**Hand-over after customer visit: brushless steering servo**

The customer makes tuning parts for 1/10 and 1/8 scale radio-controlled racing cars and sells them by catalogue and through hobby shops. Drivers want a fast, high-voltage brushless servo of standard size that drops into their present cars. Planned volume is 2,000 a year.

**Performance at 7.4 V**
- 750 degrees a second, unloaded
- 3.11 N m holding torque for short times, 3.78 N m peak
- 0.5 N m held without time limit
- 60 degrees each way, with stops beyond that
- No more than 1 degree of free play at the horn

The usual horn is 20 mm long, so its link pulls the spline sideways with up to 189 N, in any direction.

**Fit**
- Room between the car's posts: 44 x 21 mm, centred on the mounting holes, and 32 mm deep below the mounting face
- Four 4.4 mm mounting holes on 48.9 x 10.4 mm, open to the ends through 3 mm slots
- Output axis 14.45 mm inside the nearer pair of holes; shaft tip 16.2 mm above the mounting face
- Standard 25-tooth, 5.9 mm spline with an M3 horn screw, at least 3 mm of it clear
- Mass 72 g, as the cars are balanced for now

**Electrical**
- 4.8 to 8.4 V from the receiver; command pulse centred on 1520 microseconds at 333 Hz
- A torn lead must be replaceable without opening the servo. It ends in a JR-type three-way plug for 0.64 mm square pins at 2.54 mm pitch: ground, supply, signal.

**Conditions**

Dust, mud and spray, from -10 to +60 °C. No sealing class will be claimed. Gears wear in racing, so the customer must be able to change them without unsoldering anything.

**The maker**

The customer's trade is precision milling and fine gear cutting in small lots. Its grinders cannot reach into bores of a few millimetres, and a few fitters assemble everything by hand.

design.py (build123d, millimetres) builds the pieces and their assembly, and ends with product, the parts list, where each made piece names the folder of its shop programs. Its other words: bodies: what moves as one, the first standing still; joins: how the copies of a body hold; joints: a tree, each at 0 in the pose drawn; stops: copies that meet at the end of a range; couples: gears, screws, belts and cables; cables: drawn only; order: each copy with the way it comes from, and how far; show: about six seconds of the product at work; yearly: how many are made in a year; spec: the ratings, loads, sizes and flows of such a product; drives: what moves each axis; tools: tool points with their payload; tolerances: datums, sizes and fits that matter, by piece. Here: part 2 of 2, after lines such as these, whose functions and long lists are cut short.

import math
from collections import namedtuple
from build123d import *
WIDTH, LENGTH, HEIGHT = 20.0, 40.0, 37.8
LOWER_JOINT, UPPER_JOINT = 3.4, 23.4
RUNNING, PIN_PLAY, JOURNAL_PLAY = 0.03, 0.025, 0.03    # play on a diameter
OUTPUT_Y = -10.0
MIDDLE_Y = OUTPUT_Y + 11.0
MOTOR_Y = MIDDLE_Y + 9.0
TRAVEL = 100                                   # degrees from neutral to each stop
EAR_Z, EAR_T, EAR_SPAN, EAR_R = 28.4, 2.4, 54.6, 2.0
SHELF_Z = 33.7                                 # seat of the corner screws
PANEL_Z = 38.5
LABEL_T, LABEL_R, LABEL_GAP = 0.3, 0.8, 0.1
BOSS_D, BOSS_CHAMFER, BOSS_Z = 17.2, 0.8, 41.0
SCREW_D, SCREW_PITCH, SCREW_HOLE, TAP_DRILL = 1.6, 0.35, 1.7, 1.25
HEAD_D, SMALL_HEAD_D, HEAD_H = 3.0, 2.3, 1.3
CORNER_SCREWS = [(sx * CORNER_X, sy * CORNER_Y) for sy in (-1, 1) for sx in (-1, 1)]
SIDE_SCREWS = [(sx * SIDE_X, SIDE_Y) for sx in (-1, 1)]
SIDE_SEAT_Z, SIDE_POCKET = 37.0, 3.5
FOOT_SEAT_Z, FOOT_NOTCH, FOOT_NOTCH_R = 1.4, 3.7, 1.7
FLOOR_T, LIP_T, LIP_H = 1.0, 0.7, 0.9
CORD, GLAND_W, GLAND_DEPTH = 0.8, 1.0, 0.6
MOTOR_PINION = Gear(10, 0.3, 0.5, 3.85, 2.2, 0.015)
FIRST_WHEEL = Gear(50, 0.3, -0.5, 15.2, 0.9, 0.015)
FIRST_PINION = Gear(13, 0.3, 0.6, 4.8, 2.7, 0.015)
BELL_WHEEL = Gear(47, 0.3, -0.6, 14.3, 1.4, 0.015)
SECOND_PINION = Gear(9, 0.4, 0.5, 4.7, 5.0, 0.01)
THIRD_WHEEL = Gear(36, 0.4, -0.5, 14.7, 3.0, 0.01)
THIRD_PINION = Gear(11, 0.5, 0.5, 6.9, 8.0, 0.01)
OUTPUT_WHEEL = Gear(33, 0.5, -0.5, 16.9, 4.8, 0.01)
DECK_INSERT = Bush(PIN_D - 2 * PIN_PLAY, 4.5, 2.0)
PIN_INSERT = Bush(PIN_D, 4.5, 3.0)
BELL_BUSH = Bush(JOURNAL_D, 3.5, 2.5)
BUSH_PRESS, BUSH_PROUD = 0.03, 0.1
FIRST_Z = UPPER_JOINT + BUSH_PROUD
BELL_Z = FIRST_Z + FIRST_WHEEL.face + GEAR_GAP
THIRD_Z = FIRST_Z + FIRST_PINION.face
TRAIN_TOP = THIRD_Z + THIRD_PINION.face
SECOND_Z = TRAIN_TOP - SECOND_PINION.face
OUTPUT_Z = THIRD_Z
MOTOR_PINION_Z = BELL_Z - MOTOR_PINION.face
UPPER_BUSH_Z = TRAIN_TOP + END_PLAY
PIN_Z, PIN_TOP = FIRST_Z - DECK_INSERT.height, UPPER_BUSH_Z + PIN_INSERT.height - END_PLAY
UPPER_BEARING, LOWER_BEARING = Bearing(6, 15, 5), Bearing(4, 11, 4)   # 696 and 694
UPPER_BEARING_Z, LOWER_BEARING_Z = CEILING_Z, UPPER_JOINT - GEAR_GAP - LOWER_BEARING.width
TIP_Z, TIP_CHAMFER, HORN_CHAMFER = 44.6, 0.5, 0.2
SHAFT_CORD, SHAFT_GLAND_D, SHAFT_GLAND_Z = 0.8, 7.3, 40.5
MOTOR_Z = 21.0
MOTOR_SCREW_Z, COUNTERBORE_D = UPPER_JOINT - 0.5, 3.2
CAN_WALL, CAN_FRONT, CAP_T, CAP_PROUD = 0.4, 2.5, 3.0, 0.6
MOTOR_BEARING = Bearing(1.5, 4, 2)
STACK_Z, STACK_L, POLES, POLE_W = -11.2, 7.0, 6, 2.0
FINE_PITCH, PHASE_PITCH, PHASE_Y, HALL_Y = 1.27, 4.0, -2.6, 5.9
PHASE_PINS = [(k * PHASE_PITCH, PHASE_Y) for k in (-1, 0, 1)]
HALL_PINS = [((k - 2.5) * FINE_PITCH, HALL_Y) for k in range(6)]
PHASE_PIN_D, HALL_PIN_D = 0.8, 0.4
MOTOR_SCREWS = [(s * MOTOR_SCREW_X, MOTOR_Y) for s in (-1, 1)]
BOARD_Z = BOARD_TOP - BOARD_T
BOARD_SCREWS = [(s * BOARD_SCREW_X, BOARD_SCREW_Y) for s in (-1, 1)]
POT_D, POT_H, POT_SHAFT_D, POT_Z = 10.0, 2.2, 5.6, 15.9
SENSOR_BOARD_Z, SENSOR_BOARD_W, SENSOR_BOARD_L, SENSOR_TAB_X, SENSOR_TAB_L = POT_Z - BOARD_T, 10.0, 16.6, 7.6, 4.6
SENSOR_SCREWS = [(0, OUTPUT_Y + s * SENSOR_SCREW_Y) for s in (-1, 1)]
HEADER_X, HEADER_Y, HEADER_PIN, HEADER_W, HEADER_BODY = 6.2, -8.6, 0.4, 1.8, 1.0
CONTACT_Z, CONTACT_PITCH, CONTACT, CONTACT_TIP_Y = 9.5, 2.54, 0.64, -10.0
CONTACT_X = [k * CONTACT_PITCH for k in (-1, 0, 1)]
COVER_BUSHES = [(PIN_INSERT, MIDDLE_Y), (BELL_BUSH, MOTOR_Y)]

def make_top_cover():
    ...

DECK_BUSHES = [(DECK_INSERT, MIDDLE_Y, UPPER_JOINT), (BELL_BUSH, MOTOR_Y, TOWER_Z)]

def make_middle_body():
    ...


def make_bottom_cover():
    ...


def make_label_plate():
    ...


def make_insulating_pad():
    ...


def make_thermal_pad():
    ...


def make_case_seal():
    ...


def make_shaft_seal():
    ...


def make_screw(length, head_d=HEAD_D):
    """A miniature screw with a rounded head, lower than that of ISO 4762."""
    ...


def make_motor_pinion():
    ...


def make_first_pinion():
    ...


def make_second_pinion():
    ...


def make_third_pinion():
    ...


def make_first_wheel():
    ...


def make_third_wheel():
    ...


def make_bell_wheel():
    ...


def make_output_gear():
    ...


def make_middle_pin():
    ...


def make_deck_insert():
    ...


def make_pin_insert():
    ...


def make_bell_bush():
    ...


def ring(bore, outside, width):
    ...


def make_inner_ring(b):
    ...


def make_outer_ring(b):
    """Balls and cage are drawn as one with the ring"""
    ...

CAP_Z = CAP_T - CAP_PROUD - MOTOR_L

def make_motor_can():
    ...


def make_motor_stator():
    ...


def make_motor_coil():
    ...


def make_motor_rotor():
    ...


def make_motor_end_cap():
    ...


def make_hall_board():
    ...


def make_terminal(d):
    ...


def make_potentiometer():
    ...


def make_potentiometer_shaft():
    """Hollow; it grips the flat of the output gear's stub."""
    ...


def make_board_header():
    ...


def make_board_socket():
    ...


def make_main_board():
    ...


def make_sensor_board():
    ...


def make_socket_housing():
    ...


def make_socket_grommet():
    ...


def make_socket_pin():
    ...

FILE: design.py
# ---------------------------------------------------------------- assembly

def meshed(gear, turn, mate, toward):
    """The turn of mate, which lies in the direction toward, when its teeth fall between those of gear."""
    return (toward + 180 + 180 / mate.teeth - (turn - toward) * gear.teeth / mate.teeth) % (360 / mate.teeth)


THIRD_TURN = meshed(OUTPUT_WHEEL, 0, THIRD_PINION, 90)
BELL_TURN = meshed(THIRD_WHEEL, THIRD_TURN, SECOND_PINION, 90)
FIRST_TURN = meshed(BELL_WHEEL, BELL_TURN, FIRST_PINION, -90)
MOTOR_TURN = meshed(FIRST_WHEEL, FIRST_TURN, MOTOR_PINION, 90)
FLIP = Rot(180, 0, 0)
SEAL_RISE = CORD / 2 - GLAND_DEPTH


def on_axis(y, z, turn=0):
    return Location((0, y, z), (0, 0, turn))


if __name__ == "__main__":
    bush, case_seal = make_bell_bush(), make_case_seal()
    coil, motor_bearing = make_motor_coil(), ring(MOTOR_BEARING.bore + RUNNING, MOTOR_BEARING.outside, MOTOR_BEARING.width)
    phase_pin, hall_pin, contact = make_terminal(PHASE_PIN_D), make_terminal(HALL_PIN_D), make_socket_pin()
    top_corner, top_side = make_screw(14), make_screw(16, SMALL_HEAD_D)
    bottom_corner, bottom_side = make_screw(6), make_screw(5, SMALL_HEAD_D)
    motor_screw, sensor_screw, board_screw = make_screw(4), make_screw(3, SMALL_HEAD_D), make_screw(5, SMALL_HEAD_D)
    motor = on_axis(MOTOR_Y, MOTOR_Z)
    assembly = Compound(children=[
        Location() * make_middle_body(),  # Middle body-1
        Location() * make_top_cover(),  # Top cover-1
        Location() * make_bottom_cover(),  # Bottom cover-1
        Pos(0, 0, PANEL_Z - LABEL_T) * make_label_plate(),  # Label plate-1
        Pos(0, 0, FLOOR_T) * make_insulating_pad(),  # Insulating pad-1
        Pos(0, MOTOR_Y + PHASE_Y, FLOOR_T) * make_thermal_pad(),  # Thermal pad-1
        Pos(0, 0, UPPER_JOINT + SEAL_RISE) * case_seal,  # Upper case seal-1
        Pos(0, 0, LOWER_JOINT + SEAL_RISE) * case_seal,  # Lower case seal-1
        on_axis(OUTPUT_Y, SHAFT_GLAND_Z - SHAFT_CORD / 2) * make_shaft_seal(),  # Shaft seal-1
        *[Pos(x, y, SHELF_Z) * top_corner for x, y in CORNER_SCREWS],  # Top corner screw
        *[Pos(x, y, SIDE_SEAT_Z) * top_side for x, y in SIDE_SCREWS],  # Top side screw
        *[Pos(x, y, FOOT_SEAT_Z) * FLIP * bottom_corner for x, y in CORNER_SCREWS],  # Bottom corner screw
        *[Pos(x, y, FOOT_SEAT_Z) * FLIP * bottom_side for x, y in SIDE_SCREWS],  # Bottom side screw
        on_axis(OUTPUT_Y, OUTPUT_Z) * make_output_gear(),  # Output gear-1
        on_axis(OUTPUT_Y, UPPER_BEARING_Z) * make_inner_ring(UPPER_BEARING),  # Upper bearing inner ring-1
        on_axis(OUTPUT_Y, UPPER_BEARING_Z) * make_outer_ring(UPPER_BEARING),  # Upper bearing outer ring-1
        on_axis(OUTPUT_Y, LOWER_BEARING_Z) * make_inner_ring(LOWER_BEARING),  # Lower bearing inner ring-1
        on_axis(OUTPUT_Y, LOWER_BEARING_Z) * make_outer_ring(LOWER_BEARING),  # Lower bearing outer ring-1
        on_axis(MIDDLE_Y, TRAIN_TOP, THIRD_TURN) * FLIP * make_third_pinion(),  # Third pinion-1
        on_axis(MIDDLE_Y, TRAIN_TOP, THIRD_TURN) * FLIP * make_third_wheel(),  # Third wheel-1
        on_axis(MOTOR_Y, SECOND_Z, BELL_TURN) * make_second_pinion(),  # Second pinion-1
        on_axis(MOTOR_Y, BELL_Z, BELL_TURN) * make_bell_wheel(),  # Bell wheel-1
        on_axis(MIDDLE_Y, FIRST_Z, FIRST_TURN) * make_first_pinion(),  # First pinion-1
        on_axis(MIDDLE_Y, FIRST_Z, FIRST_TURN) * make_first_wheel(),  # First wheel-1
        on_axis(MOTOR_Y, MOTOR_PINION_Z, MOTOR_TURN) * make_motor_pinion(),  # Motor pinion-1
        on_axis(MIDDLE_Y, PIN_Z) * make_middle_pin(),  # Middle pin-1
        on_axis(MIDDLE_Y, PIN_Z) * make_deck_insert(),  # Deck insert-1
        on_axis(MIDDLE_Y, UPPER_BUSH_Z + PIN_INSERT.height) * FLIP * make_pin_insert(),  # Pin insert-1
        on_axis(MOTOR_Y, SECOND_Z - BELL_BUSH.height) * bush,  # Bell bush-1
        on_axis(MOTOR_Y, UPPER_BUSH_Z + BELL_BUSH.height) * FLIP * bush,  # Bell bush-2
        motor * make_motor_can(),  # Motor can-1
        motor * Pos(0, 0, STACK_Z) * make_motor_stator(),  # Motor stator-1
        *[motor * on_axis(0, STACK_Z, k * 360 / POLES) * coil for k in range(POLES)],  # Motor coil
        motor * make_motor_rotor(),  # Motor rotor-1
        *[motor * Pos(0, 0, z) * motor_bearing for z in (-CAN_FRONT, CAP_Z - MOTOR_BEARING.width)],  # Motor bearing
        motor * Pos(0, 0, CAP_Z) * make_motor_end_cap(),  # Motor end cap-1
        motor * Pos(0, 0, CAP_Z) * make_hall_board(),  # Motor Hall board-1
        *[motor * Pos(x, y, CAP_Z) * phase_pin for x, y in PHASE_PINS],  # Motor phase terminal
        *[motor * Pos(x, y, CAP_Z) * hall_pin for x, y in HALL_PINS],  # Motor Hall terminal
        *[Pos(x, y, MOTOR_SCREW_Z) * motor_screw for x, y in MOTOR_SCREWS],  # Motor screw
        on_axis(OUTPUT_Y, POT_Z) * make_potentiometer(),  # Potentiometer-1
        on_axis(OUTPUT_Y, POT_Z) * make_potentiometer_shaft(),  # Potentiometer shaft-1
        Pos(0, 0, SENSOR_BOARD_Z) * make_sensor_board(),  # Sensor board-1
        *[Pos(x, y, SENSOR_BOARD_Z) * FLIP * sensor_screw for x, y in SENSOR_SCREWS],  # Sensor screw
        Pos(HEADER_X, HEADER_Y) * make_board_header(),  # Board header-1
        Pos(HEADER_X, HEADER_Y) * make_board_socket(),  # Board socket-1
        Pos(0, 0, BOARD_Z) * make_main_board(),  # Main board-1
        *[Pos(x, y, BOARD_Z) * FLIP * board_screw for x, y in BOARD_SCREWS],  # Board screw
        Location() * make_socket_housing(),  # Socket housing-1
        *[Pos(x, CONTACT_TIP_Y, CONTACT_Z) * contact for x in CONTACT_X],  # Socket pin
        Location() * make_socket_grommet(),  # Socket grommet-1
    ])


def copies(name, count):
    return [f"{name}-{k + 1}" for k in range(count)]


def made(folder, material, finish):
    return {"folder": folder, "material": material, "finish": finish}


def bought(name, material, finish, grams, **more):
    return {"bought": name, "material": material, "finish": finish, "grams": grams, **more}


def screw(length, head_d=HEAD_D):
    thread = {"male": True, "d": SCREW_D, "pitch": SCREW_PITCH, "from": [0, 0, 0], "to": [0, 0, -length]}
    return bought(f"socket pan head screw M1.6x{length}, head {head_d}, nickel-plated steel 10.9, with locking patch", "steel", "nickel",
                  round(0.013 * length + 0.006 * head_d ** 2, 2), threads=[thread])


def fits(size, *points):
    """The band that a piece's drawing gives the round faces through these points."""
    return {"features": [{"at": list(point), "size": size} for point in points]}


def hinge(name, y, **more):
    return {"name": name, "type": "hinge", "on": "case", "moves": name, "at": [0, y, THIRD_Z], "axis": [0, 0, 1], **more}


def stage(follows, drive, small, large, between):
    return {"follows": follows, "drive": drive, "ratio": -large.teeth / small.teeth, "between": between}


def put(names, way, travel):
    return {"put": [names] if isinstance(names, str) else names, "from": way, "travel": travel}


def group(name, first, *steps):
    return {"group": name, "steps": [{"put": [first] if isinstance(first, str) else first}, *steps]}


UP, DOWN, FRONT, BACK, SIDE = [0, 0, 1], [0, 0, -1], [0, -1, 0], [0, 1, 0], [1, 0, 0]
ALUMINIUM, HARD_STEEL, BRONZE = "aluminium 6061-T6", "case-hardening steel 16MnCr5", "phosphor bronze"
BLACK = "#1c1c1e anodised aluminium"
MOTOR = "brushless motor 1717, 7.4 V 10 W continuous, 27600 rpm, 26 mN m at stall, Hall sensors and thermistor, knurled shaft"
POT = "rotary position potentiometer 5 kOhm, conductive plastic, 220 degrees, hollow shaft for 4 mm D"
UPPER_BALLS, LOWER_BALLS = "ball bearing 696ZZ 6 x 15 x 5, static rating 670 N", "ball bearing 694ZZ 4 x 11 x 4"
MOTOR_TERMINALS = copies("Motor phase terminal", len(PHASE_PINS)) + copies("Motor Hall terminal", len(HALL_PINS))
MOTOR_PARTS = ["Motor can-1", "Motor stator-1", *copies("Motor coil", POLES), "Motor rotor-1", *copies("Motor bearing", 2), "Motor end cap-1",
               "Motor Hall board-1", *MOTOR_TERMINALS]
HORN_RADIUS, HORN_Z = 20, (BOSS_Z + TIP_Z) / 2

product = {
    "name": "Brushless high-speed steering servo, standard size",
    "yearly": 2000,
    "pieces": {
        "Top cover": made("top_cover", ALUMINIUM, BLACK),
        "Middle body": made("middle_body", ALUMINIUM, BLACK),
        "Bottom cover": made("bottom_cover", ALUMINIUM, BLACK),
        "Label plate": made("label_plate", "aluminium 5052-H32", BLACK),
        "Insulating pad": made("insulating_pad", "PET", "amber plastic"),
        "Thermal pad": made("thermal_pad", "silicone", "grey rubber"),
        "Socket housing": made("socket_housing", "PBT-GF30", "black plastic"),
        "Socket grommet": made("socket_grommet", "TPE", "black rubber"),
        "Output gear": made("output_gear", HARD_STEEL, "nickel"),
        "Third pinion": made("third_pinion", HARD_STEEL, "steel"),
        "Third wheel": made("third_wheel", HARD_STEEL, "steel"),
        "Second pinion": made("second_pinion", HARD_STEEL, "steel"),
        "Bell wheel": made("bell_wheel", HARD_STEEL, "steel"),
        "First pinion": made("first_pinion", HARD_STEEL, "steel"),
        "First wheel": made("first_wheel", HARD_STEEL, "steel"),
        "Motor pinion": made("motor_pinion", HARD_STEEL, "steel"),
        "Middle pin": made("middle_pin", "bearing steel 100Cr6", "steel"),
        "Deck insert": made("deck_insert", BRONZE, "bronze"),
        "Pin insert": made("pin_insert", BRONZE, "bronze"),
        "Bell bush": made("bell_bush", BRONZE, "bronze"),
        "Main board": made("main_board", "FR4", "green"),
        "Sensor board": made("sensor_board", "FR4", "green"),
        # Static ratings 670 and 350 N; the peak torque on a 20 mm horn puts at most 490 and 329 N on them.
        "Upper bearing inner ring": bought(UPPER_BALLS, "steel", "steel", 1.2),
        "Upper bearing outer ring": bought(UPPER_BALLS, "steel", "steel", 2.7),
        "Lower bearing inner ring": bought(LOWER_BALLS, "steel", "steel", 0.45),
        "Lower bearing outer ring": bought(LOWER_BALLS, "steel", "steel", 1.3),
        # Each case ring is as long as the middle of its groove, whose two walls keep it in place.
        "Upper case seal": bought("O-ring 32.5 x 0.8 NBR", "rubber NBR", "black rubber", 0.06),
        "Lower case seal": bought("O-ring 32.5 x 0.8 NBR", "rubber NBR", "black rubber", 0.06),
        "Shaft seal": bought("O-ring 5.8 x 0.8 NBR", "rubber NBR", "black rubber", 0.01),
        "Top corner screw": screw(14),
        "Top side screw": screw(16, SMALL_HEAD_D),
        "Bottom corner screw": screw(6),
        "Bottom side screw": screw(5, SMALL_HEAD_D),
        "Motor screw": screw(4),
        "Sensor screw": screw(3, SMALL_HEAD_D),
        "Board screw": screw(5, SMALL_HEAD_D),
        "Motor can": bought(MOTOR, "steel", "nickel", 6.0, threads=[
            {"male": False, "d": SCREW_D, "pitch": SCREW_PITCH, "from": [x, 0, 0], "to": [x, 0, -CAN_FRONT]} for x, _ in MOTOR_SCREWS]),
        "Motor stator": bought(MOTOR, "electrical steel", "dark grey steel", 5.0),
        "Motor coil": bought(MOTOR, "copper", "copper", 0.45),
        "Motor rotor": bought(MOTOR, "steel", "nickel", 2.7),
        "Motor bearing": bought(MOTOR, "steel", "steel", 0.1),
        "Motor end cap": bought(MOTOR, "PBT-GF30", "black plastic", 0.7),
        "Motor Hall board": bought(MOTOR, "FR4", "green plastic", 0.25),
        "Motor phase terminal": bought(MOTOR, "brass", "tin", 0.02),
        "Motor Hall terminal": bought(MOTOR, "brass", "tin", 0.005),
        "Potentiometer": bought(POT, "PBT-GF30", "blue plastic", 0.3),
        "Potentiometer shaft": bought(POT, "PBT-GF30", "white plastic", 0.05),
        "Board header": bought("board-stacking pin header 1 x 3, pitch 1.27, 6.1 high", "brass", "black plastic", 0.06),
        "Board socket": bought("socket strip 1 x 3, pitch 1.27, 4.4 high", "PBT-GF30", "black plastic", 0.06),
        "Socket pin": bought("barbed right-angle contact pin 0.64 square for the power socket, gold-plated brass", "brass", "gold", 0.05),
    },
    # The bearings' inner rings slide on their journals and the potentiometer's shaft on its flat; they turn with the output.
    "bodies": {
        "case": ["Middle body-1"],
        "output": ["Output gear-1", "Upper bearing inner ring-1", "Lower bearing inner ring-1", "Potentiometer shaft-1"],
        "third gear": ["Third wheel-1", "Third pinion-1"],
        "bell gear": ["Bell wheel-1", "Second pinion-1"],
        "first gear": ["First wheel-1", "First pinion-1"],
        "rotor": ["Motor rotor-1", "Motor pinion-1"],
    },
    "joins": [
        ["Third wheel-1", "Third pinion-1", "press"], ["Bell wheel-1", "Second pinion-1", "press"],
        ["First wheel-1", "First pinion-1", "press"], ["Motor pinion-1", "Motor rotor-1", "press"],
        ["Deck insert-1", "Middle body-1", "press"], ["Middle pin-1", "Deck insert-1", "press"], ["Pin insert-1", "Top cover-1", "press"],
        ["Bell bush-1", "Middle body-1", "press"], ["Bell bush-2", "Top cover-1", "press"],
        ["Upper bearing outer ring-1", "Top cover-1", "press"], ["Lower bearing outer ring-1", "Middle body-1", "press"],
        ["Label plate-1", "Top cover-1", "glue"], ["Insulating pad-1", "Bottom cover-1", "glue"], ["Thermal pad-1", "Bottom cover-1", "glue"],
        ["Socket grommet-1", "Middle body-1", "snap"],
        *[[name, "Socket housing-1", "press"] for name in copies("Socket pin", 3)],
        *[[name, "Main board-1", "solder"] for name in MOTOR_TERMINALS + copies("Socket pin", 3) + ["Board socket-1"]],
        ["Potentiometer-1", "Sensor board-1", "solder"], ["Board header-1", "Sensor board-1", "solder"],
    ],
    # Inserts and bushes stay tight in their seats at both ends of these bands.
    "tolerances": {
        "Top cover": fits("H7", *[(bush.outside / 2, y, UPPER_BUSH_Z + bush.height / 2) for bush, y in COVER_BUSHES]),
        "Middle body": fits("H7", *[(bush.outside / 2, y, z - bush.height / 2) for bush, y, z in DECK_BUSHES]),
        **{name: fits("h7", ((bush.outside + BUSH_PRESS) / 2, 0, bush.height / 2))
           for name, bush in (("Deck insert", DECK_INSERT), ("Pin insert", PIN_INSERT), ("Bell bush", BELL_BUSH))},
    },
    "joints": [
        hinge("output", OUTPUT_Y, range=[-TRAVEL, TRAVEL]),
        hinge("third gear", MIDDLE_Y), hinge("bell gear", MOTOR_Y), hinge("first gear", MIDDLE_Y), hinge("rotor", MOTOR_Y),
    ],
    # The command pulse uses about 60 degrees each way; the range is that between the stops.
    "stops": [{"joint": "output", "at": s * TRAVEL, "between": ["Output gear-1", "Middle body-1"]} for s in (-1, 1)],
    "couples": [
        stage("third gear", "output", THIRD_PINION, OUTPUT_WHEEL, ["Third pinion-1", "Output gear-1"]),
        stage("bell gear", "third gear", SECOND_PINION, THIRD_WHEEL, ["Second pinion-1", "Third wheel-1"]),
        stage("first gear", "bell gear", FIRST_PINION, BELL_WHEEL, ["First pinion-1", "Bell wheel-1"]),
        stage("rotor", "first gear", MOTOR_PINION, FIRST_WHEEL, ["Motor pinion-1", "First wheel-1"]),
    ],
    # Peak: 23 mN m at the 9 A limit x 216.9 x 0.77 = 3.8 N m; 27,600 rpm / 216.9 = 760 degrees a second unloaded.
    "drives": [{"joint": "output", "by": ["Motor stator-1", "Motor rotor-1"], "rated": 3.11, "peak": 3.78, "speed": 750, "brake": False}],
    # The end of a 20 mm horn, which is the user's; its link pulls sideways, as the loads of the spec say.
    "tools": [{"on": "Output gear-1", "at": [HORN_RADIUS, OUTPUT_Y, HORN_Z], "payload_kg": 15.8}],
    # Supply: 4.8 to 8.4 V from the receiver, limited to 9 A; socket pins 1, 2, 3 are ground, supply and command pulse,
    #   and stand in J1 of the main board. The detachable lead is unplugged, and there are no wires inside.
    # Motor: bridge Q1 to Q6 with gate drivers U3 to U5, through its three phase terminals in J2. Shunt R1 and amplifier U6 give U1 the current.
    # 3.3 V rail: regulator U2, 30 mA, for the controller U1, the amplifier and the sensors.
    # Hall sensors and the winding's thermistor: six terminals in J3 to U1. Potentiometer: sensor board, header, socket J4, converter of U1.
    # There is no brake and no stop button: taking the supply away stops the drive.
    "cables": [],
    # Gears and seals are greased as they go in. Motor and socket are soldered to the main board outside the case.
    "order": [
        {"put": ["Middle body-1"]},
        put(["Deck insert-1", "Bell bush-1"], UP, 10),
        put(["Lower bearing inner ring-1", "Lower bearing outer ring-1"], UP, 12),
        group("first gear", "First pinion-1", put("First wheel-1", DOWN, 3)),
        put("@first gear", SIDE, 20),
        put("Middle pin-1", UP, 10),
        put("Output gear-1", UP, 24),
        group("sensor board", "Sensor board-1", put(["Potentiometer-1", "Potentiometer shaft-1"], UP, 4), put("Board header-1", DOWN, 4)),
        put("@sensor board", DOWN, 18),
        put(copies("Sensor screw", 2), DOWN, 18),
        group("motor", MOTOR_PARTS, put("Motor pinion-1", UP, 5)),
        group("socket", "Socket housing-1", put(copies("Socket pin", 3), BACK, 9)),
        group("main board", "Main board-1", put("@socket", UP, 4), put("Board socket-1", UP, 4), put("@motor", UP, 4)),
        put("@main board", DOWN, 24),
        put(copies("Motor screw", 2), UP, 14),
        put(copies("Board screw", 2), DOWN, 8),
        put("Socket grommet-1", FRONT, 5),
        group("bell gear", "Bell wheel-1", put("Second pinion-1", UP, 6)),
        put("@bell gear", UP, 14),
        group("third gear", "Third pinion-1", put("Third wheel-1", UP, 4)),
        put("@third gear", UP, 20),
        put("Upper case seal-1", UP, 24),
        group("top cover", "Top cover-1", put(["Pin insert-1", "Bell bush-2"], DOWN, 16), put("Shaft seal-1", DOWN, 18),
              put(["Upper bearing inner ring-1", "Upper bearing outer ring-1"], DOWN, 18), put("Label plate-1", UP, 4)),
        put("@top cover", UP, 24),
        put(copies("Top corner screw", 4) + copies("Top side screw", 2), UP, 26),
        group("bottom cover", "Bottom cover-1", put(["Insulating pad-1", "Thermal pad-1"], UP, 6), put("Lower case seal-1", UP, 3)),
        put("@bottom cover", DOWN, 5),
        put(copies("Bottom corner screw", 4) + copies("Bottom side screw", 2), DOWN, 9),
    ],
    "show": [
        {"move": {"output": 60}, "seconds": 0.8}, {"move": {"output": -60}, "seconds": 1.2},
        {"move": {"output": TRAVEL}, "seconds": 1.5}, {"move": {"output": -TRAVEL}, "seconds": 1.7}, {"move": {"output": 0}, "seconds": 0.9},
    ],
    "spec": {"size": [WIDTH, EAR_SPAN, TIP_Z], "grams": 72, "volts": 7.4,
             "loads": [{"joint": "output", "newton_metres": 3.78},
                       {"on": "Output gear-1", "newtons": 189, "way": SIDE, "at": [0, OUTPUT_Y, HORN_Z]}]},
}
